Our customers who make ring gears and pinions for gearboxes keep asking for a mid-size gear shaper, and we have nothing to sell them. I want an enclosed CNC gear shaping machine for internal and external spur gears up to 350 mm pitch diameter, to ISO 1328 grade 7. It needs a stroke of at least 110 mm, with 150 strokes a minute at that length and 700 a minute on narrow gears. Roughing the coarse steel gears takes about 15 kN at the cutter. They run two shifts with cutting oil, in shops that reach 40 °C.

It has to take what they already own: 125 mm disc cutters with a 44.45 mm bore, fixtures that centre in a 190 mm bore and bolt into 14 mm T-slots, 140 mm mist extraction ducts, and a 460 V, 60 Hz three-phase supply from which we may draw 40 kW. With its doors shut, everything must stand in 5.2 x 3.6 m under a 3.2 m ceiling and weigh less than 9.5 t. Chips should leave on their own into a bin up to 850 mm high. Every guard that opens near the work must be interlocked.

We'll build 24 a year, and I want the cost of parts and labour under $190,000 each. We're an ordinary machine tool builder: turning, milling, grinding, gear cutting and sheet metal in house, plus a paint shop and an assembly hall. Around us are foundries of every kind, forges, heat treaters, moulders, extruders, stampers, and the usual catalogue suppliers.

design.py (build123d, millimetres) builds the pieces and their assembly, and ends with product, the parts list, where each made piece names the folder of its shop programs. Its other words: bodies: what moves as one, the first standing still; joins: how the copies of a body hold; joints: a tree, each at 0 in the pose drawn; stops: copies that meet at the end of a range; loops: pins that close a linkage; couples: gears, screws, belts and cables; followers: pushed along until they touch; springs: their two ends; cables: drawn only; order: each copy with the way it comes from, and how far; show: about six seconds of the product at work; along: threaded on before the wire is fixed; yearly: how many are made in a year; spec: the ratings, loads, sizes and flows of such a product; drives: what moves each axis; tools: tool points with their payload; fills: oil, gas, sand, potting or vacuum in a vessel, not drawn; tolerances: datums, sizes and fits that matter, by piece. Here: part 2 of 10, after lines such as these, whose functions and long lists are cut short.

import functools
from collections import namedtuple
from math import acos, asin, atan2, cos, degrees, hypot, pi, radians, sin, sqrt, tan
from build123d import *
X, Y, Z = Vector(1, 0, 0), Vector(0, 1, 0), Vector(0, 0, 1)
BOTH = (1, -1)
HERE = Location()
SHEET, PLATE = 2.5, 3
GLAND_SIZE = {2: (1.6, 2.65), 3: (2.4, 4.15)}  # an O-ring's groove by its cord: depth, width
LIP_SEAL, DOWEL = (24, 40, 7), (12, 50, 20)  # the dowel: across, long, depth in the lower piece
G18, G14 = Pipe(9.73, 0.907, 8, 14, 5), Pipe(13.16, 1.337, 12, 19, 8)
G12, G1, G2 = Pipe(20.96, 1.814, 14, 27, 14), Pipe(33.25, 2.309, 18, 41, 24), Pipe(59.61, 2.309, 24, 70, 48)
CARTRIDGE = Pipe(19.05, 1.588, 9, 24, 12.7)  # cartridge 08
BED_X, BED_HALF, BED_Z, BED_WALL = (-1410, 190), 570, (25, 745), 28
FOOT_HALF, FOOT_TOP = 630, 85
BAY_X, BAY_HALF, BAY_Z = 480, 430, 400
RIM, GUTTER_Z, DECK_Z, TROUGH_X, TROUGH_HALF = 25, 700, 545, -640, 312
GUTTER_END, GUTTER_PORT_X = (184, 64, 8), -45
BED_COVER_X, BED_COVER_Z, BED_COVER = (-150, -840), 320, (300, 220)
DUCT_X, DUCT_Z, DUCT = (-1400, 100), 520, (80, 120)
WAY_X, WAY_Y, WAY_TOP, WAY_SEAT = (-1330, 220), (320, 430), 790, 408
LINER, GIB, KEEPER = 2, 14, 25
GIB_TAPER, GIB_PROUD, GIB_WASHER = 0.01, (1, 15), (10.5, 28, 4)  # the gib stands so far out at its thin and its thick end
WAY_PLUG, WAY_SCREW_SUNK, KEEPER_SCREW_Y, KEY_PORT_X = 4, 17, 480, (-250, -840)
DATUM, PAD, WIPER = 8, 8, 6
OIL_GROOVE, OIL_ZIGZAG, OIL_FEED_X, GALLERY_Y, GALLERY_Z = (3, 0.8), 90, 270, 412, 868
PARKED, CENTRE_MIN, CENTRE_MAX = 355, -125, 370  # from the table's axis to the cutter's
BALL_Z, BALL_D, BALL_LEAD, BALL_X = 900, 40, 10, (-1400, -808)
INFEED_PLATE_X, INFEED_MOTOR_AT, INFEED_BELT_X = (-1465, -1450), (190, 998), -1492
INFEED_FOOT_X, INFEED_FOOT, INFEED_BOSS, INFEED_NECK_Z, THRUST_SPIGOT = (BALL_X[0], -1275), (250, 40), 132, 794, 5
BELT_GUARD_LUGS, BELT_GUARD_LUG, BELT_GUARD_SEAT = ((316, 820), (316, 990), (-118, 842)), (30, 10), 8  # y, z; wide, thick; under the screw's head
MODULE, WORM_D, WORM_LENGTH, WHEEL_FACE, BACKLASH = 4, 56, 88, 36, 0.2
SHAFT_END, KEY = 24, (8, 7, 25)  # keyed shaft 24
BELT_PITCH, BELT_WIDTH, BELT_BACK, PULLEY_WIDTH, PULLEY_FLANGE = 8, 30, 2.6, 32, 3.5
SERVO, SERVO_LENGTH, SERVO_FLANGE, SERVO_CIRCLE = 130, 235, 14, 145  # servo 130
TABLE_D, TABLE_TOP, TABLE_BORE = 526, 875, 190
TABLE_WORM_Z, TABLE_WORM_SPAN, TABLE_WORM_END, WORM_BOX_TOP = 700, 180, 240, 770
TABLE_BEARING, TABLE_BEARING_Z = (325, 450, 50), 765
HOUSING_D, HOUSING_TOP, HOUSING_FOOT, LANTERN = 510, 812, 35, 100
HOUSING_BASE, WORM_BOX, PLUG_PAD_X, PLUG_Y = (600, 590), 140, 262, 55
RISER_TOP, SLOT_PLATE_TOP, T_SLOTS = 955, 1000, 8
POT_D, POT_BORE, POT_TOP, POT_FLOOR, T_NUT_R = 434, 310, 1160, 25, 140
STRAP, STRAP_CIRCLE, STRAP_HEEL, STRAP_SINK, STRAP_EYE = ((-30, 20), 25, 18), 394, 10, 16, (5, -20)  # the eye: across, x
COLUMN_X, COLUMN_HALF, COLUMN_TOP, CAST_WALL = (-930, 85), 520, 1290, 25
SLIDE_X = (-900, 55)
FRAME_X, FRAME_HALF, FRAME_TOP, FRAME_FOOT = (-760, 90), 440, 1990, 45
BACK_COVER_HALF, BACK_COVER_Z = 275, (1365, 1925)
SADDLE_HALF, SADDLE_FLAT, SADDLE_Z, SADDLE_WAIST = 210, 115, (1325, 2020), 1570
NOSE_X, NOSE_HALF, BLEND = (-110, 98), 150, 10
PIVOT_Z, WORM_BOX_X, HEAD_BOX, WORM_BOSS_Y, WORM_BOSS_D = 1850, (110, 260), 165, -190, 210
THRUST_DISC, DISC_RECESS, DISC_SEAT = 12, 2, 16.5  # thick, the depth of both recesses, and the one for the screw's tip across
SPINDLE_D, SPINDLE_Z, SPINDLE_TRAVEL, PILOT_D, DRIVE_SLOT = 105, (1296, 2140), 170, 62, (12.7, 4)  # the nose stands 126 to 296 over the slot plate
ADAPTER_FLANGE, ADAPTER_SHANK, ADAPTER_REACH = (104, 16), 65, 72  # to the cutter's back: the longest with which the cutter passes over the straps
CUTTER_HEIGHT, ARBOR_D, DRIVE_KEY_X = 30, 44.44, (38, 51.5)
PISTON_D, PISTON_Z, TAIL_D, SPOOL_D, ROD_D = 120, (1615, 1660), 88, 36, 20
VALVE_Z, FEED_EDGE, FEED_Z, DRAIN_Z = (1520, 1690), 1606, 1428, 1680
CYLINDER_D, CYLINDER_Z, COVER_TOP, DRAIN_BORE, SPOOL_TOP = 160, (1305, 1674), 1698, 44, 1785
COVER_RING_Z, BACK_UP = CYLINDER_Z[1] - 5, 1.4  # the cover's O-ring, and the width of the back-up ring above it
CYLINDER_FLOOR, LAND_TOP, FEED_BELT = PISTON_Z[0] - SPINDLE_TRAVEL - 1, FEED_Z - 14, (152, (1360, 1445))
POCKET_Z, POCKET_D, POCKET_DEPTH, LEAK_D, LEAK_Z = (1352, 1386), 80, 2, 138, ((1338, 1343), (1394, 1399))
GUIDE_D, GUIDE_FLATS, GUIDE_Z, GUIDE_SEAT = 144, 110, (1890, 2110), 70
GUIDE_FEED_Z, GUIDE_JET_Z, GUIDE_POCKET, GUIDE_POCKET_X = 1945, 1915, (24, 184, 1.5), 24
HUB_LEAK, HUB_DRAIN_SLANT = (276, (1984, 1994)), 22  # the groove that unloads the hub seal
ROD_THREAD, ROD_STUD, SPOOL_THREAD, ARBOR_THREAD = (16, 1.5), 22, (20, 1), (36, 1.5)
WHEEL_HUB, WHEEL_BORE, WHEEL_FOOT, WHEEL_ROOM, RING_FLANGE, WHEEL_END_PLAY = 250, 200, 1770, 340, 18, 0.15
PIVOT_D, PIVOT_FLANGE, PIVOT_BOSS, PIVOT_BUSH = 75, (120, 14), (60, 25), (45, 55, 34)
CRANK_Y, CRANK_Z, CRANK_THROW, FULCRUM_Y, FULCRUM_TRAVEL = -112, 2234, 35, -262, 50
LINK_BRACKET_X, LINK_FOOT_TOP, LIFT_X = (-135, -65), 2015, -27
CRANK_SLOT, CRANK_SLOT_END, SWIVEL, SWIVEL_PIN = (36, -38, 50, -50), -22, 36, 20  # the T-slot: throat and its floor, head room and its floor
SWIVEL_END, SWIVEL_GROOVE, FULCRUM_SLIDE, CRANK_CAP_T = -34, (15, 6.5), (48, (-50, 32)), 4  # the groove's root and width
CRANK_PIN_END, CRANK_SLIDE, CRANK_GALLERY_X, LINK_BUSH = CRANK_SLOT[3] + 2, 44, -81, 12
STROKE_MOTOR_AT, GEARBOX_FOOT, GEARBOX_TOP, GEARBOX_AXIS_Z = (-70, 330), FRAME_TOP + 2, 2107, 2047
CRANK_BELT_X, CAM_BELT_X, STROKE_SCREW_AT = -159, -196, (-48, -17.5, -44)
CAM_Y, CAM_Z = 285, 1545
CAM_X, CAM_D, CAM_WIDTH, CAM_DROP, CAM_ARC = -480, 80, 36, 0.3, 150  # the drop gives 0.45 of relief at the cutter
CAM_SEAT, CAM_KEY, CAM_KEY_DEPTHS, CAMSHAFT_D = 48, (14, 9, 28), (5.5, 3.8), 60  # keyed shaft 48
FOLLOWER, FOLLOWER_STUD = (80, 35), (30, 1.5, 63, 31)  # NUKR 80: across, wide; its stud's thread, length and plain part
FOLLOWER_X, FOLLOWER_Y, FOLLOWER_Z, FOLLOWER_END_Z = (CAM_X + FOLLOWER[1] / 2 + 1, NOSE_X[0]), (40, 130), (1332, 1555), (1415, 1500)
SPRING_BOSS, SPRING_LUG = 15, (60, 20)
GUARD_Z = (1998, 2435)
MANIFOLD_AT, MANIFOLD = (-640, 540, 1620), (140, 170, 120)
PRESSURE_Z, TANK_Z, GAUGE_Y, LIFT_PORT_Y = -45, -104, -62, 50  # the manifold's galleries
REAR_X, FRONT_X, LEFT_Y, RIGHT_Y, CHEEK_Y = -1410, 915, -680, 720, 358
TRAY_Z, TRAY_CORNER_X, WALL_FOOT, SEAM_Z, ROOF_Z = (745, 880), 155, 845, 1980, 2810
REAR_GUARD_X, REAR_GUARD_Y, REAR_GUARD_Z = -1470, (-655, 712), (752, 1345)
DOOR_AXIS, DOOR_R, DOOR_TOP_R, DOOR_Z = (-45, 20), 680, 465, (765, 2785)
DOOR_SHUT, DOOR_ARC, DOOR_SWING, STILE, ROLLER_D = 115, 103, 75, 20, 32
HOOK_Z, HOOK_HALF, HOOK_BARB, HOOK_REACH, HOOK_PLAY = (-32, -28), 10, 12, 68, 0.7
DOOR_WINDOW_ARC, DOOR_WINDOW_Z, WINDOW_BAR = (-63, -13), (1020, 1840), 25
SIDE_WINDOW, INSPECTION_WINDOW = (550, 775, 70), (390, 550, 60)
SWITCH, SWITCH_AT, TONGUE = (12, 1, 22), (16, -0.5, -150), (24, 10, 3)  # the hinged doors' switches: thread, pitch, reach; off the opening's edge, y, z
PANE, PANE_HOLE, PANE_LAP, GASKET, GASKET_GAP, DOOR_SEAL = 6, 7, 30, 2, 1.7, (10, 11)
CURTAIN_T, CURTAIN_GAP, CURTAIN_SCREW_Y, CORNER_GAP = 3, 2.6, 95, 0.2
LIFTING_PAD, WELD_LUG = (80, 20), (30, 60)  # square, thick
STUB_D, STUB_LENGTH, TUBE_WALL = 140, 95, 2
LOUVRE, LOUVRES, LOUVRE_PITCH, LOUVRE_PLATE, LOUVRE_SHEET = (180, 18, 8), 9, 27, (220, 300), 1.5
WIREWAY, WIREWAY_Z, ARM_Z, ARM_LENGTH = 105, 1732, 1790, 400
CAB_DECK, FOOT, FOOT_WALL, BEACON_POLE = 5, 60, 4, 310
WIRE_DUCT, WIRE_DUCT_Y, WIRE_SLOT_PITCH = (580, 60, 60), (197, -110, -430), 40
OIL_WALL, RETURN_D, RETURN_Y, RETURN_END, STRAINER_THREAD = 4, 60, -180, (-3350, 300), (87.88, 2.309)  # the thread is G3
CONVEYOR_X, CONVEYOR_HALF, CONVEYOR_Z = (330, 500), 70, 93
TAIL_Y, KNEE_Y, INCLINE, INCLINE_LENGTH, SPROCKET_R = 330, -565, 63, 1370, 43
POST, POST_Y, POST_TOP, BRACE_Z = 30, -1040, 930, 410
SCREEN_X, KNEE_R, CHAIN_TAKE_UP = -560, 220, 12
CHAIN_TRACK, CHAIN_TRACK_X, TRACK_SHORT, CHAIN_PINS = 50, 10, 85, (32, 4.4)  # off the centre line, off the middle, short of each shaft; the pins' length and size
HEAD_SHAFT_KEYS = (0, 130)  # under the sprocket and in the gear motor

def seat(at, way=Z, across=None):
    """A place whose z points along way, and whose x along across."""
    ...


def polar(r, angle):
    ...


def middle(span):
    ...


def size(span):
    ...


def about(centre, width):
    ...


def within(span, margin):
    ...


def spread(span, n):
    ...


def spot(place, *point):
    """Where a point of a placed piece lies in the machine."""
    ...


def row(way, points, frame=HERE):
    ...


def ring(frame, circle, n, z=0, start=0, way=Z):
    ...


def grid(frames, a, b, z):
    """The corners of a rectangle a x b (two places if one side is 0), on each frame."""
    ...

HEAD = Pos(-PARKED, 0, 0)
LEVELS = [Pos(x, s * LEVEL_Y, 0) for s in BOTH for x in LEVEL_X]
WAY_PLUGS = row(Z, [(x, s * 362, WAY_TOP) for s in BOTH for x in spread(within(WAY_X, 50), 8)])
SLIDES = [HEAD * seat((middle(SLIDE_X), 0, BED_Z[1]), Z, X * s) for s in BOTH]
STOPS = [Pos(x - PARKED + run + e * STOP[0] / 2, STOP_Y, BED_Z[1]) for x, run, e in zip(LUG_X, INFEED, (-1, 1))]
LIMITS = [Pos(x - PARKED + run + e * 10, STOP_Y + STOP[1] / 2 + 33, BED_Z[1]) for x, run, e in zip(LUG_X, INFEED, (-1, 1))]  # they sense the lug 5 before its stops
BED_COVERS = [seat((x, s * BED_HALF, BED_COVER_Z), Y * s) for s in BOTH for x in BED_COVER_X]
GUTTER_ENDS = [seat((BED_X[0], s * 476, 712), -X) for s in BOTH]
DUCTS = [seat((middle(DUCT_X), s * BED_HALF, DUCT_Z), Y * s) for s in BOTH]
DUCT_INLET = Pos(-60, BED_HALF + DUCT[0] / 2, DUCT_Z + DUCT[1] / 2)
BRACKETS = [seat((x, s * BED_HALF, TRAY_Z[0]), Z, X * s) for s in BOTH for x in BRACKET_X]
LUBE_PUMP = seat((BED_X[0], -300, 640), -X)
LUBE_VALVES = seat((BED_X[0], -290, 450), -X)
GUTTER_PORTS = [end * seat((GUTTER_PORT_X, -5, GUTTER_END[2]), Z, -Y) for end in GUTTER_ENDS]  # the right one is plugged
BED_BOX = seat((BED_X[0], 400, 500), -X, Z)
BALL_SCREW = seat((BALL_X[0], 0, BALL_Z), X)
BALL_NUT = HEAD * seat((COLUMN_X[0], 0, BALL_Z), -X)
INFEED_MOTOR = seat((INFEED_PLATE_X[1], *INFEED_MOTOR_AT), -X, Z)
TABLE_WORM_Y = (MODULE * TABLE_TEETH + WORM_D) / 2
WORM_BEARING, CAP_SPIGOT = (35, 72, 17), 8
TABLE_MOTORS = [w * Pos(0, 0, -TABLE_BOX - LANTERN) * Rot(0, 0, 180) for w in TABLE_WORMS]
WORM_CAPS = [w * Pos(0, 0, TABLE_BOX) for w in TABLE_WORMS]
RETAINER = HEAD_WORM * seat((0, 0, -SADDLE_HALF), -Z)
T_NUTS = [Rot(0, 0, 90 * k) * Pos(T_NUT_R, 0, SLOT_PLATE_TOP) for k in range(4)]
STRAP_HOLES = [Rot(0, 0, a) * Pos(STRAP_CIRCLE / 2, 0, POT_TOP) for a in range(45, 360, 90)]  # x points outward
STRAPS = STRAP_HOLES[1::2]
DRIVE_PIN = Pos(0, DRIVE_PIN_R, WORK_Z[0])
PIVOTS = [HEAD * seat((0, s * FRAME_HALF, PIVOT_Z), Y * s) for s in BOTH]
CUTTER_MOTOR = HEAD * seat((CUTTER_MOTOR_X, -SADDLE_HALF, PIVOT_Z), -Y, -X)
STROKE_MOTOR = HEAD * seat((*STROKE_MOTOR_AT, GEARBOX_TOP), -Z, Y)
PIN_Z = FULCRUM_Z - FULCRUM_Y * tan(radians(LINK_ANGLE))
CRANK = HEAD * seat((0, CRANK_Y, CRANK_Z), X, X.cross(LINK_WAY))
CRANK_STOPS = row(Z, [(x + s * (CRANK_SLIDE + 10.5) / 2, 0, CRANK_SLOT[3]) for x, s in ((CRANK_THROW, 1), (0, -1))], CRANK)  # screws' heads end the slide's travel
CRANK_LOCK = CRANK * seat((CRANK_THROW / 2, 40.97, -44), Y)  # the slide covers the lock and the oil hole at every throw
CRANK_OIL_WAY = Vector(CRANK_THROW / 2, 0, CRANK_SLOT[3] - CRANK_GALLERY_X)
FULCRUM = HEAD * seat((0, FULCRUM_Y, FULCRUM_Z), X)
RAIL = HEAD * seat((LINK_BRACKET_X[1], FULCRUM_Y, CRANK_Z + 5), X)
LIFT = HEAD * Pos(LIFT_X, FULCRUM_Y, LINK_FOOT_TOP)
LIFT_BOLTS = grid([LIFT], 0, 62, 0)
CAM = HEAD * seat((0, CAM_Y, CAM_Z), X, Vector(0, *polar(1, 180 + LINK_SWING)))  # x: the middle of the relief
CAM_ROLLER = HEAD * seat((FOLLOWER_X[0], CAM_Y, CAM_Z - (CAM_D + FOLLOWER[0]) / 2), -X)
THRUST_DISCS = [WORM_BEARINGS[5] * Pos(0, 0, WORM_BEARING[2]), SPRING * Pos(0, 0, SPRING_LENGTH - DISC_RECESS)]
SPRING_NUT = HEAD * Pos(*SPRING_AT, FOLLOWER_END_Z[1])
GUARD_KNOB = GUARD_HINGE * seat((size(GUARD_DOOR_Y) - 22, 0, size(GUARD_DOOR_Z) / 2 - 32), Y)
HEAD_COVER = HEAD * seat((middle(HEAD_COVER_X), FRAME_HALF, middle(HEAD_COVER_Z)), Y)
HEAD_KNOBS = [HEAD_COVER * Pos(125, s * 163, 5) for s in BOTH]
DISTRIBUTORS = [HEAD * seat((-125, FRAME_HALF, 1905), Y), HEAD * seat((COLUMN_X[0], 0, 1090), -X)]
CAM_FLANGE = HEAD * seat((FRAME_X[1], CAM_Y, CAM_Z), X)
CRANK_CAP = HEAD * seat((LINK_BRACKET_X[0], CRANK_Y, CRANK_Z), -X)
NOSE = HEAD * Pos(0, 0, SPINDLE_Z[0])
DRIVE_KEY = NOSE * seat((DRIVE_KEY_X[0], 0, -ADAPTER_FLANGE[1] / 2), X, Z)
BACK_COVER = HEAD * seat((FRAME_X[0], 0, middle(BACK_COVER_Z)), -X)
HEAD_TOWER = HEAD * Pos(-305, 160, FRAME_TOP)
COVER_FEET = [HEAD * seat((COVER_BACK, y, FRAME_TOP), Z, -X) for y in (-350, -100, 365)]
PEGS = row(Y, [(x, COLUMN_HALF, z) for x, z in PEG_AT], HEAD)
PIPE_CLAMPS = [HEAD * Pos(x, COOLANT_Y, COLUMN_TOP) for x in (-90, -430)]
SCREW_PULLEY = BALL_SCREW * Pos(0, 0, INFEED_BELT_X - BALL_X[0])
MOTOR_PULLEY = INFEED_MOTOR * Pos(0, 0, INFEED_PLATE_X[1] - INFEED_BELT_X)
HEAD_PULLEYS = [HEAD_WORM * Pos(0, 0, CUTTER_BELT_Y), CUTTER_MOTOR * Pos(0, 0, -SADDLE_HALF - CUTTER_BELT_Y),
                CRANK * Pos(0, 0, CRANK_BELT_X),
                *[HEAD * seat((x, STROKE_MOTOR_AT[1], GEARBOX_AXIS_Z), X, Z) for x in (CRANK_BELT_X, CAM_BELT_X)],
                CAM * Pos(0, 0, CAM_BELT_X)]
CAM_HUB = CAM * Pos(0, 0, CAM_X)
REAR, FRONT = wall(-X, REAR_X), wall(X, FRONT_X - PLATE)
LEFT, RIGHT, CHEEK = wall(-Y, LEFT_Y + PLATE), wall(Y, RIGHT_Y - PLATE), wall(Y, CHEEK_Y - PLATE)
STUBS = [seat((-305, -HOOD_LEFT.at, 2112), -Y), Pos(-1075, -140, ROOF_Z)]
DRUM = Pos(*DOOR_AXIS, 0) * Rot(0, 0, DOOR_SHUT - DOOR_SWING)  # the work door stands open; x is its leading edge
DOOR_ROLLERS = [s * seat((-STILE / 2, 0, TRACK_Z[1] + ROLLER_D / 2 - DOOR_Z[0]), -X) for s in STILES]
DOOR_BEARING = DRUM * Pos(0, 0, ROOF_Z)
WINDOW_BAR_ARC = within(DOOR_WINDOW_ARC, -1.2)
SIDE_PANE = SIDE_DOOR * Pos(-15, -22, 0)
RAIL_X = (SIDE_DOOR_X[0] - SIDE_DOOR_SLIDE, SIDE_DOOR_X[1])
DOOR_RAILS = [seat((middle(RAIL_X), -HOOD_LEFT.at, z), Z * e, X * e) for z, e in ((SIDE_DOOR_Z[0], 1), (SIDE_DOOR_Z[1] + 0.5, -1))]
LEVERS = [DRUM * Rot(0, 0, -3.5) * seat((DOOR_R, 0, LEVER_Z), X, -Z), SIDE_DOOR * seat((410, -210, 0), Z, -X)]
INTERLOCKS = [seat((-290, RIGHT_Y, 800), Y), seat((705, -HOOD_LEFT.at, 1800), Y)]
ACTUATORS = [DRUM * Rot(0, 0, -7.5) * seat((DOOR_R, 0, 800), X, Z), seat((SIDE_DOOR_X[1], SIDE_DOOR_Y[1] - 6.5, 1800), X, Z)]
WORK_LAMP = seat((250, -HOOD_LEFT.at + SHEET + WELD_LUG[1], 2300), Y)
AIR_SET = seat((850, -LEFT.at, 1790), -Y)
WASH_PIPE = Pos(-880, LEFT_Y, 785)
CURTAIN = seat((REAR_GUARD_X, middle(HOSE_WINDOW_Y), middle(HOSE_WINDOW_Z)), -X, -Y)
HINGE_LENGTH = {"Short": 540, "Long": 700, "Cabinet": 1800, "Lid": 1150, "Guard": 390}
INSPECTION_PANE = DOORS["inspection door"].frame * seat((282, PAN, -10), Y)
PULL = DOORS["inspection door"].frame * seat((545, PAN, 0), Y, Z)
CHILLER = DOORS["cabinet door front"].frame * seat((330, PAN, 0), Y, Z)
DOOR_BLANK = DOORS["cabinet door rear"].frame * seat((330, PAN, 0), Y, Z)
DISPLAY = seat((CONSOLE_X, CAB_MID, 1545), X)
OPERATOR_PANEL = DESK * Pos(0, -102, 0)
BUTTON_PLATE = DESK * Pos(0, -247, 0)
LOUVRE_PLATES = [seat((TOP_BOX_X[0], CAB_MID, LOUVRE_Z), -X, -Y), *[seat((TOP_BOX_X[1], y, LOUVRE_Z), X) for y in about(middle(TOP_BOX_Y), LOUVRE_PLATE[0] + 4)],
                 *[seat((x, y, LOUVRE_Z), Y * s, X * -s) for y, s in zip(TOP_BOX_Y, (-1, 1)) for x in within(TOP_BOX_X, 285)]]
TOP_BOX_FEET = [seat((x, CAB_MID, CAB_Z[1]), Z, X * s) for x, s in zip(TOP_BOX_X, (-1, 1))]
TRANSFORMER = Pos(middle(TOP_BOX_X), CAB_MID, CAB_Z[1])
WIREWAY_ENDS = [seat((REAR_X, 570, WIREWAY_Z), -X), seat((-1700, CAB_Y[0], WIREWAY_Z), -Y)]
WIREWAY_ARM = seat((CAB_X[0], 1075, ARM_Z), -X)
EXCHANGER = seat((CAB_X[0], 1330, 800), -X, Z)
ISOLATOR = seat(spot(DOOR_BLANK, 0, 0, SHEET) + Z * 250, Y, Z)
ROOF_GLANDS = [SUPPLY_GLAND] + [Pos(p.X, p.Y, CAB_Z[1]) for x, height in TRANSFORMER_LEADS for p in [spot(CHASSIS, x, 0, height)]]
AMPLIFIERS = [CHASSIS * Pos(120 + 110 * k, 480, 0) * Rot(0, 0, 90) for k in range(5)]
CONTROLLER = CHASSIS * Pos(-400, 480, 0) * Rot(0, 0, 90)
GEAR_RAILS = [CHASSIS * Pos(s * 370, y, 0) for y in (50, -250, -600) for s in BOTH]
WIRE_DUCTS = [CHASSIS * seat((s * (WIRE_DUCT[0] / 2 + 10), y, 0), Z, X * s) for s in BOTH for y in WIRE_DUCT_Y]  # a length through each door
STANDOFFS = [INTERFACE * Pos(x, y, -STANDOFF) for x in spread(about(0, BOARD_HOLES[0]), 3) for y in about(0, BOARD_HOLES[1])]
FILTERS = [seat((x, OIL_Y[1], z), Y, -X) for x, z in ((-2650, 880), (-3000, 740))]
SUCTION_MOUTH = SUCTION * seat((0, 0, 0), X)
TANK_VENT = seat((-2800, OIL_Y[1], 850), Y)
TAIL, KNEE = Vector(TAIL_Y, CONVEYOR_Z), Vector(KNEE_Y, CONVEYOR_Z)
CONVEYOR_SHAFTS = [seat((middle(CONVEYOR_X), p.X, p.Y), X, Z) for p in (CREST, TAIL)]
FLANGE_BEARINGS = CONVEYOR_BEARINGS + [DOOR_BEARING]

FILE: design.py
NUT_PLATES = [p * Pos(0, 0, -t) for p, t in zip(FLANGE_BEARINGS, (PLATE, PLATE, PLATE, SHEET))]
KNEE_CENTRE = KNEE + Vector(KNEE_R * tan(radians(INCLINE / 2)), KNEE_R)
TRACK_WIDTH = size(CONVEYOR_X) / 2 - PLATE - CHAIN_TRACK_X
TRACKS = [Pos(x, 0, 0) for x in within(CONVEYOR_X, PLATE + TRACK_WIDTH / 2)]
CHAIN_GUIDE = seat((middle(CONVEYOR_X), KNEE_CENTRE.X, KNEE_CENTRE.Y), X, Vector(0, *polar(1, -90 - INCLINE / 2)))  # x toward the middle of the knee
TIES = [seat((CONVEYOR_X[0], POST_Y, BRACE_Z), X), CHAIN_GUIDE * Pos(KNEE_R, 0, -size(CONVEYOR_X) / 2)]
KEYS = [SCREW_PULLEY, HEAD_PULLEYS[0], HEAD_PULLEYS[2], *CONVEYOR_SHAFTS, CONVEYOR_SHAFTS[0] * Pos(0, 0, HEAD_SHAFT_KEYS[1]),
        *[m * Pos(0, 0, 80) for m in TABLE_MOTORS]]
CAM_KEYS = [HEAD_PULLEYS[5], CAM_HUB]
DOWELS = row(Z, [(s * 278, -s * PLUG_Y, DECK_Z) for s in BOTH] + [(-1332, s * 100, BED_Z[1]) for s in BOTH]) + row(Z, [(20, 412, COLUMN_TOP), (-690, -412, COLUMN_TOP)], HEAD)

# ================================================================ Oil ways
# A port has its origin on the face that it is tapped in, and z outward.
WAY_PORTS = row(-X, [(COLUMN_X[0], s * GALLERY_Y, GALLERY_Z) for s in BOTH], HEAD)
NUT_PORT = HEAD * seat((COLUMN_X[0] + CAST_WALL, 0, BALL_Z + 39), X)
PIVOT_PORTS = row(Z, [(0, s * (FRAME_HALF - 20), FRAME_TOP) for s in BOTH], HEAD)
LIFT_PORTS = row(-Y, [(32, -20, z) for z in (50, 90)], LIFT)
LIFT_PORT_X = spot(LIFT_PORTS[0]).X + PARKED
FULCRUM_PORT = FULCRUM * seat((0, FULCRUM_SLIDE[1][1], LIFT_X), Y)
CRANK_PORT = CRANK * seat((0, 0, CRANK_BELT_X - PULLEY_WIDTH / 2), -Z)
CAM_JET = HEAD * seat((CAM_X, FRAME_HALF, CAM_Z - 30), Y)
BATH_PORTS = row(X, [(PLUG_PAD_X, PLUG_Y, z) for z in (598, 735, TABLE_WORM_Z - 5)])  # drain, fill, level
WASH_PORT = seat((BAY_X, -265, 600), X)
# The column is run until a keeper's screw stands over one of these; the key goes up to it from behind a bed cover.
KEY_PORTS = row(Z, [(x, s * KEEPER_SCREW_Y, GUTTER_Z) for s in BOTH for x in KEY_PORT_X])
FEED_PORT = HEAD * seat((NOSE_X[0], 0, FEED_Z), -X)
DRAIN_PORT, RETURN_PORT, GUIDE_PORT = row(-X, [(-SADDLE_HALF, y, z) for y, z in ((0, DRAIN_Z), (-70, 1730), (0, GUIDE_FEED_Z))], HEAD)
WORM_PORTS = row(X, [(WORM_BOX_X[1] - 12, 24, PIVOT_Z + 40), (WORM_BOX_X[1] - 8, WORM_BOSS_Y + 10, PIVOT_Z - 15)], HEAD)  # mesh, oil level
PROBES = [HEAD * seat((COLUMN_X[0], -GALLERY_Y, 1200), -X), Pos(-1020, -200, BED_Z[1])]

VALVE_BLOCK = HEAD * Pos(MANIFOLD_AT)
MANIFOLD_Y = (FRAME_HALF - MANIFOLD_AT[1], FRAME_HALF - MANIFOLD_AT[1] + MANIFOLD[1])
MAIN_PORTS, SIDE_PORTS = ([VALVE_BLOCK * seat((s * MANIFOLD[0] / 2, y, PRESSURE_Z), X * s) for s in BOTH] for y in (0, GAUGE_Y))  # in, out; gauge, guide
CAVITIES = row(-Z, [(s * 27, 0, -MANIFOLD[2]) for s in BOTH], VALVE_BLOCK)  # relief, dump
SENSOR_PORT = VALVE_BLOCK * seat((27, GAUGE_Y, -MANIFOLD[2]), -Z)
LIFT_VALVE = VALVE_BLOCK * seat((15.5, MANIFOLD_Y[1], PRESSURE_Z - 21.5), Y, Z)  # NG6 subplate, from its first bolt
NG6_BOLTS = row(Z, [(0, 0, 0), (40.5, 0.75, 0), (40.5, -31.75, 0), (0, -31, 0)], LIFT_VALVE)
NG6_P, NG6_T, NG6_A, NG6_B = NG6_PORTS = row(Z, [(21.5, -25.9, 0), (21.5, -5.1, 0), (12.7, -15.5, 0), (30.2, -15.5, 0)], LIFT_VALVE)
WORK_PORTS = [VALVE_BLOCK * seat((s * MANIFOLD[0] / 2, LIFT_PORT_Y, spot(p).Z - MANIFOLD_AT[2]), X * s) for p, s in ((NG6_A, -1), (NG6_B, 1))]
TANK_DROP_X = (spot(NG6_T) - spot(VALVE_BLOCK)).X
TANK_PORT = VALVE_BLOCK * seat((TANK_DROP_X, 36, -MANIFOLD[2]), -Z)
GALLERY_ENDS = [VALVE_BLOCK * seat(at, way) for at, way in (((MANIFOLD[0] / 2, 0, TANK_Z), X), ((TANK_DROP_X, MANIFOLD_Y[1] - 5, TANK_Z), Y), ((0, MANIFOLD_Y[0] + 5, PRESSURE_Z), -Y))]


def gib_back(x):
    """The y of the taper behind the gib, x from the middle of the slide."""
    return WAY_Y[1] + GIB + GIB_TAPER * x


def radial(d, z, angles, frame=HEAD):
    """Places on a cylinder of diameter d, with z outward."""
    return [frame * Rot(0, 0, a) * seat((d / 2, 0, z), X) for a in angles]


GUIDE_BELT = (WHEEL_BORE - 4, (GUIDE_JET_Z - 10, GUIDE_FEED_Z + 7))
POCKET_ANGLES = (45, 135, 225, 315)
POCKET_JETS = radial(FEED_BELT[0], middle(POCKET_Z), POCKET_ANGLES)
GUIDE_JETS = radial(GUIDE_BELT[0], GUIDE_JET_Z, [a + s * 24 for a in (90, 270) for s in BOTH])
LEAK_HOLE = HEAD * Pos(*polar(70, 22.5), 0)
GIB_ENDS = [SLIDES[0] * seat((x + e * proud, gib_back(x) + 9, (WAY_TOP - BED_Z[1]) / 2), X * e) for x, proud, e in zip(about(0, size(SLIDE_X)), GIB_PROUD, (-1, 1))]

# O-rings: the bore that each seals in, its cord, and its places
Rings = namedtuple("Rings", "d cord places")
O_RINGS = {
    "Cap O ring": Rings(WORM_BEARING[1], 2, [p * Pos(0, 0, -3.5) for p in WORM_CAPS + [RETAINER]] + [m * Pos(0, 0, LANTERN + 3.5) for m in TABLE_MOTORS]
                        + [FILTERS[0] * Pos(0, 0, GLAND_SIZE[2][0] / 2)]),
    "Cylinder O ring": Rings(CYLINDER_D, 3, [HEAD * Pos(0, 0, z) for z in within(FEED_BELT[1], -8)]),
    "Cover O ring": Rings(PISTON_D, 2, [HEAD * Pos(0, 0, COVER_RING_Z), SUCTION_MOUTH * Pos(0, 0, GLAND_SIZE[2][0] / 2)]),
    "Wheel O ring": Rings(WHEEL_ROOM, 3, [HEAD * Pos(0, 0, z) for z in about(GUIDE_FEED_Z, 24)]),
    "Guide O ring": Rings(WHEEL_BORE, 3, [HEAD * Pos(0, 0, z) for z in within(GUIDE_BELT[1], -8)]),
    "Adapter O ring": Rings(PILOT_D, 3, [NOSE * Pos(0, 0, 21)]),
}
SEAL_SEAT = LANTERN - 3
SHAFT_SEALS = [m * Pos(0, 0, SEAL_SEAT) for m in TABLE_MOTORS] + [p * seat((0, 0, 10), -Z) for p in (RETAINER, CAM_FLANGE)]  # z toward the oil

# Holes run from their places along -z. One with a pitch is tapped to its depth, and drilled two pitches further.
Holes = namedtuple("Holes", "d depth places pitch reamed", defaults=(0, False))


def ports(pipe, places, depth=0, d=0):
    """Tapped ports, and the passages that are drilled on from them."""
    return [Holes(pipe.d, pipe.length + 3, places, pipe.pitch)] + ([Holes(d or pipe.bore, depth, places)] if depth else [])


def raised(places, by):
    return [p * Pos(0, 0, by) for p in places]


def eye_holes(d, pitch, top, xs, y, frame=HEAD):
    return [Holes(d, 1.5 * d, row(Z, [(x, s * y, top) for x in xs for s in BOTH], frame), pitch)]


def dowel_holes(places, through=0):
    return [Holes(DOWEL[0], through or DOWEL[2] + 4, raised(places, through), reamed=True)]


SPOOL_Z, SPOOL_VENT_Z, ROD_TOP = (VALVE_Z[0] - 15, SPOOL_TOP), VALVE_Z[1] + 55, PIN_Z - 50
PIVOT_END = SADDLE_HALF - FRAME_HALF - PIVOT_BUSH[2] + 2
HOLES = {
    "Bed": [Holes(24, FOOT_TOP - BED_Z[0], raised(LEVELS, FOOT_TOP), 3),
            *dowel_holes(DOWELS[:4]), *ports(G18, PROBES[1:], 32), Holes(G1.d, RIM, [WASH_PORT], G1.pitch), Holes(G1.d, BED_WALL, KEY_PORTS, G1.pitch)],
    "Infeed bracket": dowel_holes(DOWELS[2:4], INFEED_FOOT[1]),
    "Table housing": [*ports(G12, BATH_PORTS, 75), *dowel_holes(DOWELS[:2], HOUSING_FOOT), *eye_holes(12, 1.75, WORM_BOX_TOP, (-188, 188), TABLE_WORM_Y, HERE)],
    "Column": [*ports(G18, WAY_PORTS, middle(SLIDE_X) + OIL_FEED_X + 10 - COLUMN_X[0], 8), Holes(G18.d, CAST_WALL, [NUT_PORT * seat((0, 0, -CAST_WALL), -Z)], G18.pitch),
               Holes(6, GALLERY_Z - WAY_TOP + 4, row(-Z, [(middle(SLIDE_X) + e * OIL_FEED_X, s * GALLERY_Y, WAY_TOP + LINER) for e in BOTH for s in BOTH], HEAD)),
               *dowel_holes(DOWELS[4:]), *ports(G18, PROBES[:1], 32), *eye_holes(20, 2.5, COLUMN_TOP, (-850, 20), 300), Holes(12, CAST_WALL + 6, PEGS, 1.75)],
    "Head frame": [*ports(G18, PIVOT_PORTS, FRAME_TOP - PIVOT_Z - 25, 8), Holes(8, 21, raised(HEAD_KNOBS, -5), 1.25), *dowel_holes(DOWELS[4:], FRAME_FOOT),
                   Holes(28, 30, row(X, [(FRAME_X[1], s * 362, 1785) for s in BOTH], HEAD)), *eye_holes(20, 2.5, FRAME_TOP, (-690, 55), 385),
                   Holes(G18.d, CAST_WALL, [CAM_JET], G18.pitch)],
    "Pivot shaft": [Holes(5, PIVOT_BOSS[1] - PIVOT_END - 12, raised(PIVOTS[:1], PIVOT_BOSS[1])), Holes(4, PIVOT_D / 2 - 2, radial(PIVOT_D - 4, -20, [270], PIVOTS[0])),
                    Holes(4, PIVOT_BUSH[0] / 2, radial(PIVOT_BUSH[0], PIVOT_END + 16, [90], PIVOTS[0]))],
    "Saddle": [*ports(G1, [FEED_PORT], 35), *ports(G2, [DRAIN_PORT], 80), *ports(G14, [RETURN_PORT], 65), *ports(G14, [GUIDE_PORT], 45, 6),
               *ports(G12, WORM_PORTS[:1], 85), *ports(G14, WORM_PORTS[1:], 35), Holes(36, 12, raised(WORM_PORTS[:1], 12)), Holes(22, 8, raised(WORM_PORTS[1:], 8)),
               Holes(12, 80, ring(HEAD, WHEEL_ROOM - 22, 2, PIVOT_Z - WHEEL_FACE / 2 - 5, 135))],  # the worm's bath overflows into the drain gallery
    "Stroke cylinder": [Holes(24, 24, radial(FEED_BELT[0], FEED_Z, [180])), Holes(6, 10, POCKET_JETS, 1), Holes(3, 25, POCKET_JETS),
                        Holes(6, CYLINDER_Z[1] - LEAK_Z[0][0], raised([LEAK_HOLE], CYLINDER_Z[1]))],
    "Cylinder cover": [Holes(6, COVER_TOP - CYLINDER_Z[1], raised([LEAK_HOLE], COVER_TOP))],
    "Cutter spindle": [Holes(12, d / 2 - 14, radial(d, z, range(30, 360, 60)))  # feed ports, ports to the piston's large face, drain ports
                       for d, z in ((SPINDLE_D, FEED_EDGE - 6), (TAIL_D, PISTON_Z[1] + 8), (TAIL_D, GUIDE_Z[0] - 14))],
    "Gutter end": [Holes(G1.d, GUTTER_END[2], GUTTER_PORTS[:1], G1.pitch)],
    "Cable duct": [Holes(16, PLATE, [DUCT_INLET])],
    "Guard door": [Holes(4, SHEET, [GUARD_KNOB], 0.7)],
    "Lifting pad": [Holes(12, LIFTING_PAD[1], [HERE], 1.75)],
    "Weld lug": [Holes(6, 14, [HERE], 1)],
    "Switch tab": [Holes(SWITCH[0], PLATE, [HERE], SWITCH[1])],
    "Cabinet roof": [Holes(32, CAB_DECK, ROOF_GLANDS, 1.5)],
    "Door stile": [Holes(12, STILE, DOOR_ROLLERS[:1], 1.5)],
    "Cabinet chassis": [Holes(4, SHEET, STANDOFFS, 0.7)],
    "Oil tank wall": [Holes(G14.d, OIL_WALL, [TANK_VENT], G14.pitch)],
    "Outer guide": [Holes(6, 10, GUIDE_JETS, 1), Holes(4, 41, GUIDE_JETS)],
    "Cutter wheel": [Holes(6, 27, radial(WHEEL_HUB, GUIDE_FEED_Z, (30, 150, 270)))],
    "Wheel ring": [Holes(6, 42, radial(WHEEL_ROOM - 6, GUIDE_FEED_Z, (60, 180, 300))), Holes(10, RING_FLANGE, ring(HEAD, 372, 2, SADDLE_Z[1] + RING_FLANGE), 1.5),
                   Holes(8, 74, [HEAD * Rot(0, 0, a) * Pos(HUB_LEAK[0] / 2 - 8, 0, middle(HUB_LEAK[1])) * Rot(0, 180 - HUB_DRAIN_SLANT, 0) * Pos(0, 0, 74) for a in (0, 120, 240)])],
    "Worm retainer": [Holes(6, 6, radial(WORM_BEARING[1] - 4, -30, (90, 270), RETAINER))],
    "Spool": [Holes(8, SPOOL_VENT_Z + 4 - SPOOL_Z[0], [HEAD * seat((0, 0, SPOOL_Z[0]), -Z)]), Holes(5, SPOOL_D, radial(SPOOL_D, SPOOL_VENT_Z, [90])),  # they drain the nose
              Holes(ROD_THREAD[0], ROD_STUD + 3, [HEAD * Pos(0, 0, SPOOL_TOP)], ROD_THREAD[1])],
    "Crank slide": [Holes(SWIVEL_PIN, -CRANK_SLOT[3] - SWIVEL / 2 - 1, [Pos(CRANK_THROW, 0, -SWIVEL / 2 - 1)], reamed=True),
                    Holes(6.6, CRANK_SLIDE - 18, [seat((CRANK_THROW + CRANK_SLIDE / 2, *STROKE_SCREW_AT[1:]), X)]),
                    Holes(6, 20, [seat((CRANK_THROW - CRANK_SLIDE / 2, *STROKE_SCREW_AT[1:]), -X)], 1)],
    **{name: [Holes(ROD_D + 0.03, SWIVEL, [seat((SWIVEL / 2, 0, 0), X)], reamed=True),
              Holes(3, 2 - end - ROD_D / 2, [seat((0, 0, end), -Z)]), Holes(3, d, radial(d, z, [0], HERE))]  # oil to the pin and the link
       for name, end, d, z in (("Swivel", SWIVEL_END, SWIVEL_GROOVE[0], LIFT_X), ("Crank swivel", CRANK_PIN_END, SWIVEL_PIN, CRANK_PIN_END + 14))},
    "Link": [Holes(LINK_BUSH, ROD_D, [seat((0, 0, -ROD_D / 2), -Z)], reamed=True)],
    "Rod block": [Holes(ROD_THREAD[0], ROD_STUD + 3, [seat((0, 0, ROD_TOP - PIN_Z), -Z)], ROD_THREAD[1]), Holes(9.98, 32, [seat((16, 0, 0), X)], reamed=True)],
    "Fulcrum slide": [Holes(SWIVEL_PIN, 35, [FULCRUM], reamed=True), Holes(8, 17, [FULCRUM * seat((0, FULCRUM_SLIDE[1][0], LIFT_X), -Y)], 1.25), *ports(G18, [FULCRUM_PORT], 25)],
    "Follower arm": [Holes(FOLLOWER_STUD[0], FOLLOWER_STUD[2] + 3, [CAM_ROLLER], FOLLOWER_STUD[1]), Holes(16, SPRING_LUG[1], [SPRING_NUT], 2)],
    "Link bracket": [Holes(6, LINK_FOOT_TOP - FRAME_TOP, LIFT_BOLTS, 1)],
    "Crankshaft": [Holes(14, 16, raised([CRANK_LOCK], 30)), *ports(G18, [CRANK_PORT], CRANK_GALLERY_X + 14 - CRANK_BELT_X + PULLEY_WIDTH / 2, 8.5),
                   Holes(3, CRANK_OIL_WAY.length + 2, raised([CRANK * seat((0, 0, CRANK_GALLERY_X), CRANK_OIL_WAY, Y)], CRANK_OIL_WAY.length + 2))],
    "Fixture pot": [Holes(20, (POT_D - POT_BORE) / 2 + 3, radial(POT_D, SLOT_PLATE_TOP + POT_FLOOR + 15, range(60, 360, 90), HERE)),  # oil runs out here
                    Holes(12, 36, STRAP_HOLES, 1.75), *dowel_holes([DRIVE_PIN])],
    "Clamp strap": [Holes(STRAP_EYE[0], STRAP[2], [STRAPS[0] * Pos(STRAP_EYE[1], 0, STRAP[2])])],
    "Manifold": [*ports(G1, MAIN_PORTS, 72), *ports(G1, [VALVE_BLOCK], -PRESSURE_Z, 20), *ports(G14, SIDE_PORTS, 72), *ports(G14, [SENSOR_PORT], 75, 7),
                 *ports(CARTRIDGE, CAVITIES, 70, 10), Holes(17.5, 21, CAVITIES), Holes(12.5, 33, CAVITIES), Holes(CARTRIDGE.bore, 31, CAVITIES, reamed=True),
                 *ports(G14, GALLERY_ENDS[:1], 97, 9), *ports(G14, GALLERY_ENDS[1:2], 65), *ports(G14, GALLERY_ENDS[2:], 88), Holes(20, 5, raised(GALLERY_ENDS[1:], 5)),
                 Holes(5.5, 61, [NG6_P]), Holes(5.5, 35, [NG6_T]), Holes(5, 21, [NG6_A, NG6_B]), Holes(4, 6, [LIFT_VALVE * Pos(33, -31.75, 0)]),
                 *ports(G14, WORK_PORTS, 70, 6), *ports(G14, [TANK_PORT], 75, 6.5)],
}

# ================================================================ Screws
# Each set is drilled in one piece and tapped in the other. grip: from under the head to the tapped piece; sunk: the counterbore.
# Cap screws are of class 12.9, button screws 10.9. All that turn, stroke or shake go in with locking compound, as do the spool rod's studs.
# Light covers are tapped in sheet of 2.5 pitches or more; what is heavy or shakes has weld nuts.
Screws = namedtuple("Screws", "d length grip places head sunk", defaults=("ISO4762", 0))
BUTTON, GRUB = "ISO7380", "ISO4026"
HEADS = {"ISO4762": "Cap screw", BUTTON: "Button screw", GRUB: "Set screw"}


def sheet_screws(places, grip=SHEET):
    return Screws(6, 10 if grip < 6 else 16, grip, places, BUTTON)


def hinge_screws(frame, kind, x):
    length = HINGE_LENGTH[kind]
    return sheet_screws(row(Y, [(x, 2, z) for z in spread(about(0, length - 80), 2 + length // 400)], frame), 2)


def grub(hub, d=SHAFT_END):
    return Screws(6, 10, 0, row(Y, [(0, d / 2 + 10, 0)], hub), GRUB, 60)


def round_window(frame, window, nx, ny):
    xs, ys = about(0, window[0] + 30), about(0, window[1] + 30)
    return row(Z, [(x, y, 0) for x in spread(within(xs, 85), nx) for y in ys] + [(x, y, 0) for x in xs for y in spread(within(ys, 85), ny)], frame)


GLAZING = SHEET + GASKET_GAP + PANE
SEAM_SCREW_Z, TRAY_SCREW_Z, CORNER_SCREW_Z = 1920, 862, spread((1005, 1737), 5)
SCREWS = {
    "Way screw": Screws(12, 50, WAY_TOP - WAY_SCREW_SUNK - BED_Z[1], raised(WAY_PLUGS, -WAY_SCREW_SUNK), sunk=WAY_SCREW_SUNK),
    "Stop screw": Screws(12, 50, 25, grid(STOPS, 0, 36, 25), sunk=13),
    "Bed cover screw": sheet_screws(grid(BED_COVERS, BED_COVER[0] - 24, BED_COVER[1] - 24, PLATE), PLATE),
    "Gutter end screw": sheet_screws(grid(GUTTER_ENDS, 160, 0, GUTTER_END[2]), GUTTER_END[2]),
    "Duct screw": Screws(8, 20, PLATE, grid(DUCTS, 1100, 0, PLATE), sunk=DUCT[0]),
    "Bracket screw": Screws(10, 25, 6, [p for b in BRACKETS for p in row(Y, [(0, 6, -70)], b)]),
    "Lube pump screw": Screws(8, 30, 10, grid([LUBE_PUMP * Pos(20, 0, 0)], 70, 180, 10)),
    "Lube valve screw": Screws(6, 20, 10, grid([LUBE_VALVES], 220, 0, 10), sunk=40),
    "Bed box screw": sheet_screws(grid([BED_BOX], 330, 200, PLATE), PLATE),
    "Earth screw": Screws(8, 20, 0, row(-X, [(BED_X[0], 230, 270)])),
    "Infeed bracket screw": Screws(16, 60, 22, row(Z, [(x, s * 100, BED_Z[1] + 22) for x in (-1365, -1300) for s in BOTH]), sunk=18),
    "Thrust cap screw": Screws(6, 20, 4, ring(BALL_SCREW, 80, 4, THRUST_SPIGOT + 4, 45), sunk=6),
    "Ball nut screw": Screws(8, 30, 14, [BALL_NUT * Pos(*polar(39, a + b), 14) for a in (0, 180) for b in (-45, -15, 15, 45)]),

    "Infeed plate screw": Screws(8, 20, 6, grid([seat((INFEED_PLATE_X[1], 0, BALL_Z), -X)], 104, 104, 6), sunk=9),
    "Infeed motor screw": Screws(8, 30, SERVO_FLANGE, ring(INFEED_MOTOR, SERVO_CIRCLE, 4, -SERVO_FLANGE, 45, -Z)),
    "Limit screw": Screws(5, 50, 36, grid(LIMITS, 0, 30, 36)),
    "Screw pulley grub": grub(SCREW_PULLEY),
    "Motor pulley grub": grub(MOTOR_PULLEY),
    "Housing screw": Screws(16, 60, HOUSING_FOOT, row(Z, [(s * x, y, DECK_Z + HOUSING_FOOT) for s in BOTH for x, y in ((260, -110), (278, 0), (260, 110))])),
    "Table bearing screw": Screws(8, 55, 41, ring(HERE, 426, 12, TABLE_BEARING_Z + 41, 15), sunk=9),
    "Table wheel screw": Screws(10, 45, 25, ring(HERE, 324, 8, TABLE_WORM_Z + WHEEL_FACE / 2 - 25, 22.5, -Z), sunk=11),
    "Table screw": Screws(12, 50, 32, ring(HERE, 282, 8, TABLE_TOP - 29), sunk=29),
    "Slot plate screw": Screws(12, 130, 110, ring(HERE, 330, T_SLOTS, TABLE_TOP + 110, 22.5) + ring(HERE, 470, T_SLOTS, TABLE_TOP + 110, 22.5), sunk=15),
    "Fixture screw": Screws(12, 35, 18, [t * Pos(0, 0, 12) for t in T_NUTS], sunk=13),
    "Strap screw": Screws(12, 50, STRAP[2], raised(STRAPS, STRAP[2])),
    "Table cap screw": Screws(6, 20, 10, [p for c in WORM_CAPS for p in ring(c, 87, 4, 10, 45)]),
    "Table motor screw": Screws(8, 150, SERVO_FLANGE + LANTERN, [p for m in TABLE_MOTORS for p in ring(m, SERVO_CIRCLE, 4, -SERVO_FLANGE, 45, -Z)]),
    "Coupling grub": Screws(6, 10, 0, [p for m in TABLE_MOTORS for p in row(X, [(SHAFT_END / 2 + 13, 0, z) for z in (40, 80)], m)], GRUB, 10),
    "Apron screw": sheet_screws(grid([HERE], 320, 540, WORM_BOX_TOP + SHEET)),
    "Drive cover screw": sheet_screws(row(Z, [(TROUGH_X - 30, s * 250, BED_Z[1] + SHEET) for s in BOTH])),
    "Keeper screw": Screws(12, 35, 12, [p for f in SLIDES for p in row(-Z, [(x, KEEPER_SCREW_Y, -12) for x in spread(about(0, size(SLIDE_X) - 80), 6)], f)], sunk=13),
    **{f"{name} gib screw": Screws(10, 45, proud + GIB_WASHER[2], raised([end], GIB_WASHER[2])) for name, end, proud in zip(("Rear", "Front"), GIB_ENDS, GIB_PROUD)},
    "Wiper screw": Screws(6, 20, WIPER + PLATE, [HEAD * seat((x + e * (WIPER + PLATE), s * y, WAY_TOP + 35), X * e)
                                                 for x, e in zip(COLUMN_X, (-1, 1)) for s in BOTH for y in (345, 455)]),
    "Frame screw": Screws(20, 80, FRAME_FOOT, row(Z, [(x, s * 412, COLUMN_TOP + FRAME_FOOT) for x in (50, -10, -655, -725) for s in BOTH], HEAD)),
    "Head cover screw": sheet_screws([HEAD_COVER * Pos(-155, s * 120, 5) for s in BOTH], 6),
    "Back cover screw": sheet_screws(grid([BACK_COVER], 2 * BACK_COVER_HALF - 24, size(BACK_COVER_Z) - 24, PLATE), PLATE),
    "Pivot screw": Screws(8, 20, 5, [p for f in PIVOTS for p in ring(f, 98, 4, 5, 45)], sunk=9),
    "Pivot cap screw": Screws(6, 16, 30 - PIVOT_BOSS[1], raised(PIVOTS, 30), BUTTON),
    "Cylinder screw": Screws(8, 30, 11, ring(HEAD, 177, 8, SADDLE_Z[0] - 11, 22.5, -Z), sunk=9),
    "Cylinder cover screw": Screws(8, 30, COVER_TOP - 14 - CYLINDER_Z[1], ring(HEAD, 140, 6, COVER_TOP - 14), sunk=14),
    "Drive key screw": Screws(5, 16, 8, raised([DRIVE_KEY], 8), sunk=size(DRIVE_KEY_X) - 8),
    "Adapter screw": Screws(8, 20, ADAPTER_FLANGE[1] - 9, ring(NOSE, 80, 6, 9 - ADAPTER_FLANGE[1], 30, -Z), sunk=9),
    "Outer guide screw": Screws(8, 30, 9, ring(HEAD, 225, 6, SADDLE_Z[1] + 9), sunk=9),
    "Wheel ring screw": Screws(10, 25, 7, ring(HEAD, 372, 6, SADDLE_Z[1] + 7, 30), sunk=11),
    "Head cap screw": Screws(6, 20, 10, ring(RETAINER, 87, 4, 10, 45)),
    "Worm thrust screw": Screws(12, 16, 0, [THRUST_DISCS[0] * Pos(0, 0, THRUST_DISC - DISC_RECESS + 16)], GRUB, 6),
    "Motor plate screw": Screws(8, 20, 3.5, row(-Y, [(x, -SADDLE_HALF - 3.5, PIVOT_Z + s * 36) for x in (-65, -100) for s in BOTH], HEAD), sunk=8.5),
    "Cutter motor screw": Screws(8, 30, SERVO_FLANGE, ring(CUTTER_MOTOR, SERVO_CIRCLE, 4, -SERVO_FLANGE, 45, -Z)),
    "Pulley cover screw": Screws(6, 20, 10, row(-Y, [(235, -SADDLE_HALF - 10, PIVOT_Z + s * 72) for s in BOTH], HEAD), sunk=68),
    "Worm pulley grub": grub(HEAD_PULLEYS[0]),
    "Cutter pulley grub": grub(HEAD_PULLEYS[1]),
    "Crank pulley grub": grub(HEAD_PULLEYS[2]),
    "Gearbox pulley grub": grub(HEAD_PULLEYS[3])._replace(places=grub(HEAD_PULLEYS[3]).places + grub(HEAD_PULLEYS[4]).places),
    "Camshaft grub": grub(CAM)._replace(places=grub(HEAD_PULLEYS[5], CAM_SEAT).places + grub(CAM * Pos(0, 0, 114)).places),
    "Cam flange screw": Screws(6, 20, 3, ring(CAM_FLANGE, 106, 4, 3, 45), sunk=7),
    "Follower screw": Screws(16, 60, 32, row(-X, [(NOSE_X[0] - 32, middle(FOLLOWER_Y), z) for z in spread(within(FOLLOWER_Z, 45), 3)], HEAD), sunk=73),
    "Spring screw": Screws(16, 60, 0, [THRUST_DISCS[1] * Pos(0, 0, THRUST_DISC - DISC_RECESS + 60)]),
    "Stroke motor screw": Screws(8, 150, SERVO_FLANGE + GEARBOX_TOP - FRAME_TOP, ring(STROKE_MOTOR, SERVO_CIRCLE, 4, -SERVO_FLANGE, 45, -Z)),
    "Link bracket screw": Screws(12, 50, 25, row(Z, [(x, y, LINK_FOOT_TOP) for x in (-160, -35) for y in (-375, -325)], HEAD)),
    "Crank cap screw": Screws(6, 16, CRANK_CAP_T, ring(CRANK_CAP, 92, 4, CRANK_CAP_T, 45), BUTTON),
    "Stroke screw": Screws(6, 100, CRANK_THROW - CRANK_SLIDE / 2 - STROKE_SCREW_AT[0], row(-X, [STROKE_SCREW_AT], CRANK), sunk=22),  # threaded to the head
    "Stroke screw keeper": Screws(6, 10, 0, [CRANK * Pos(STROKE_SCREW_AT) * Pos(-9.05, 0, 13.2)], GRUB, 1),  # it stands behind that head, clear of the key
    "Crank stop screw": Screws(6, 10, 0, CRANK_STOPS, BUTTON),
    "Crank slide grub": Screws(12, 16, 0, [CRANK_LOCK], GRUB, 30),
    "Rail screw": Screws(5, 16, 9, row(Z, [(0, y, 9) for y in (-60, 0, 60)], RAIL), sunk=9),
    "Fulcrum screw": Screws(5, 16, 10, grid([FULCRUM], 32, 36, -25), sunk=6),
    "Swivel screw": Screws(5, 16, 0, [FULCRUM * seat((-FULCRUM_SLIDE[0] / 2, 0, LIFT_X), -X)]),  # its tip stands in the pin's groove: link and spool can't turn with the spindle
    "Lift screw": Screws(6, 20, 8, raised(LIFT_BOLTS, 8), sunk=4),
    "Guard screw": sheet_screws(row(X, [(SADDLE_HALF, s * 85, GUARD_Z[0] + 11) for s in BOTH], HEAD)),
    "Cover foot screw": sheet_screws([f * Pos(20, 0, PLATE) for f in COVER_FEET], PLATE),
    "Tower screw": sheet_screws(grid([HEAD_TOWER], 60, 310, PLATE), PLATE),
    "Manifold screw": Screws(12, 130, 110, row(Y, [(MANIFOLD_AT[0] + s * 52, FRAME_HALF + 110, MANIFOLD_AT[2] - z) for s in BOTH for z in (15, 78)], HEAD), sunk=MANIFOLD[1] - 110),
    "Lift valve screw": Screws(5, 50, 42, raised(NG6_BOLTS, 42), sunk=8),
    "Distributor screw": Screws(6, 20, 10, grid(DISTRIBUTORS, 0, 56, 10), sunk=20),
    "Pipe clamp screw": Screws(6, 100, 85, grid(PIPE_CLAMPS, 0, 42, 85)),
    "Tray screw": Screws(8, 20, PLATE, row(Z, [(x, s * (BED_HALF - RIM / 2), TRAY_Z[0] + PLATE) for s in BOTH for x in (-1330, -950, -570, -100)])),
    "Left wall screw": sheet_screws(row(-Y, [(x, LEFT_Y, TRAY_SCREW_Z) for x in spread((-1250, 780), 5)]), PLATE),
    "Right wall screw": sheet_screws(row(Y, [(x, RIGHT_Y, TRAY_SCREW_Z) for x in spread((-1300, -410), 3)]), PLATE),
    "Front wall screw": sheet_screws(row(X, [(FRONT_X, y, TRAY_SCREW_Z) for y in spread((-600, 320), 3)]), PLATE),
    "Corner screw": sheet_screws(row(-Y, [(x, -LEFT.at, z) for x in (REAR_X + 26, FRONT.at - 26) for z in CORNER_SCREW_Z])
                                 + row(Y, [(REAR_X + 26, RIGHT.at, z) for z in CORNER_SCREW_Z])),
    "Hood screw": sheet_screws(row(-Y, [(x, -LEFT.at, SEAM_SCREW_Z + 15) for x in spread((-1130, 820), 9)])
                               + row(Y, [(x, RIGHT.at, SEAM_SCREW_Z) for x in spread((-1250, -500), 4)])
                               + row(X, [(FRONT.at, y, SEAM_SCREW_Z) for y in spread((-560, 240), 3)])
                               + row(-X, [(REAR_X, y, SEAM_SCREW_Z + 35) for y in spread((-560, 600), 4)])),
    "Door rail screw": Screws(6, 16, SHEET, [p for f in DOOR_RAILS for p in row(-Y, [(x, -SHEET, -7) for x in spread(about(0, size(RAIL_X) - 60), 4)], f)], BUTTON),
    "Side window screw": Screws(5, 16, GLAZING, round_window(SIDE_PANE, SIDE_WINDOW, 3, 4), BUTTON),
    "Inspection window screw": Screws(5, 16, GLAZING, round_window(INSPECTION_PANE, INSPECTION_WINDOW, 3, 5), BUTTON),
    "Door window screw": Screws(5, 16, GLAZING, [DRUM * Rot(0, 0, a) * seat((DOOR_R, 0, z), X) for a in WINDOW_BAR_ARC for z in spread(DOOR_WINDOW_Z, 4)], BUTTON),
    "Pull screw": Screws(5, 16, SHEET, row(-Z, [(s * 50, 0, -SHEET) for s in BOTH], PULL), BUTTON),
    "Door bearing screw": Screws(10, 25, 11 + SHEET, grid([DOOR_BEARING], 90, 0, 11)),
    "Stub screw": sheet_screws([p for f in STUBS for p in ring(f, STUB_D + 45, 4, SHEET, 45)]),
    "Belt guard screw": sheet_screws(row(-X, [(REAR_GUARD_X - BELT_GUARD_SEAT, *p) for p in BELT_GUARD_LUGS]), BELT_GUARD_SEAT),
    "Curtain screw": sheet_screws(row(Z, [(x, CURTAIN_SCREW_Y, CURTAIN_GAP + SHEET) for x in spread((-250, 250), 4)], CURTAIN), CURTAIN_GAP + SHEET),
    **{f"{name} interlock screw": Screws(6, 16, t, row(-Z, [(s * 65, 0, -t) for s in BOTH], at), BUTTON) for name, at, t in zip(("Work", "Side"), INTERLOCKS, (PLATE, SHEET))},
    "Hook screw": sheet_screws([lever * seat((0, 0, HOOK_Z[0]), -Z) for lever in LEVERS], 0.3),
    "Actuator screw": Screws(4, 10, 5, grid(ACTUATORS, 38, 0, 5), BUTTON),
    "Roof plug": Screws(12, 16, SHEET, row(Z, [(x, y, ROOF_Z) for x, ys in ((-1100, (-580, 400)), (450, (-580, -160))) for y in ys]), GRUB),  # eye bolts go here to lift the hood
    "Lamp screw": Screws(6, 16, 5.5, grid([WORK_LAMP], 560, 0, 5.5), BUTTON),
    "Air set screw": sheet_screws(grid([AIR_SET * Pos(-35, 0, 0)], 0, 24, PLATE), PLATE),
    "Wash pipe screw": sheet_screws(row(-Y, [(x, -PLATE, 35) for x in (410, 1300)], WASH_PIPE), PLATE),
    "Wireway screw": sheet_screws(grid(WIREWAY_ENDS, 80, WIREWAY + 26, PLATE), PLATE),
    "Arm screw": sheet_screws(grid([WIREWAY_ARM], 80, WIREWAY + 26, PLATE), PLATE),
    "Display screw": Screws(4, 10, 4, row(Z, [(x, s * 178, 4) for x in spread((-250, 250), 4) for s in BOTH] + [(s * 255, 0, 4) for s in BOTH], DISPLAY), BUTTON),
    "Operator panel screw": Screws(4, 10, 4, row(Z, [(x, s * 85, 4) for x in spread((-250, 250), 4) for s in BOTH], OPERATOR_PANEL), BUTTON),
    "Button plate screw": Screws(4, 10, SHEET, row(Z, [(x, s * 42, SHEET) for x in spread((-250, 250), 4) for s in BOTH], BUTTON_PLATE), BUTTON),
    "Louvre screw": sheet_screws(grid(LOUVRE_PLATES, LOUVRE_PLATE[0] - 20, LOUVRE_PLATE[1] - 20, LOUVRE_SHEET), LOUVRE_SHEET),
    "Top box screw": sheet_screws([f * Pos(20, 0, PLATE) for f in TOP_BOX_FEET], PLATE),
    "Transformer screw": Screws(12, 35, 6 + CAB_DECK, grid([TRANSFORMER], 380, 260, 6)),
    "Chiller screw": Screws(6, 16, PLATE + SHEET, grid([CHILLER], 930, 300, PLATE), BUTTON),
    "Door blank screw": Screws(6, 16, 2 * SHEET, grid([DOOR_BLANK], 930, 300, SHEET), BUTTON),
    "Exchanger screw": Screws(8, 20, PLATE + SHEET, grid([EXCHANGER], 690, 280, PLATE)),
    "Isolator screw": sheet_screws(grid([ISOLATOR], 230, 0, PLATE), PLATE),
    "Amplifier screw": sheet_screws(grid(AMPLIFIERS + [CONTROLLER], 410, 0, PLATE), PLATE),
    "Gear rail screw": sheet_screws(grid(GEAR_RAILS, 530, 0, 1), 1),
    "Wire duct screw": sheet_screws(grid(WIRE_DUCTS, WIRE_DUCT[0] - 100, 0, 2), 2),
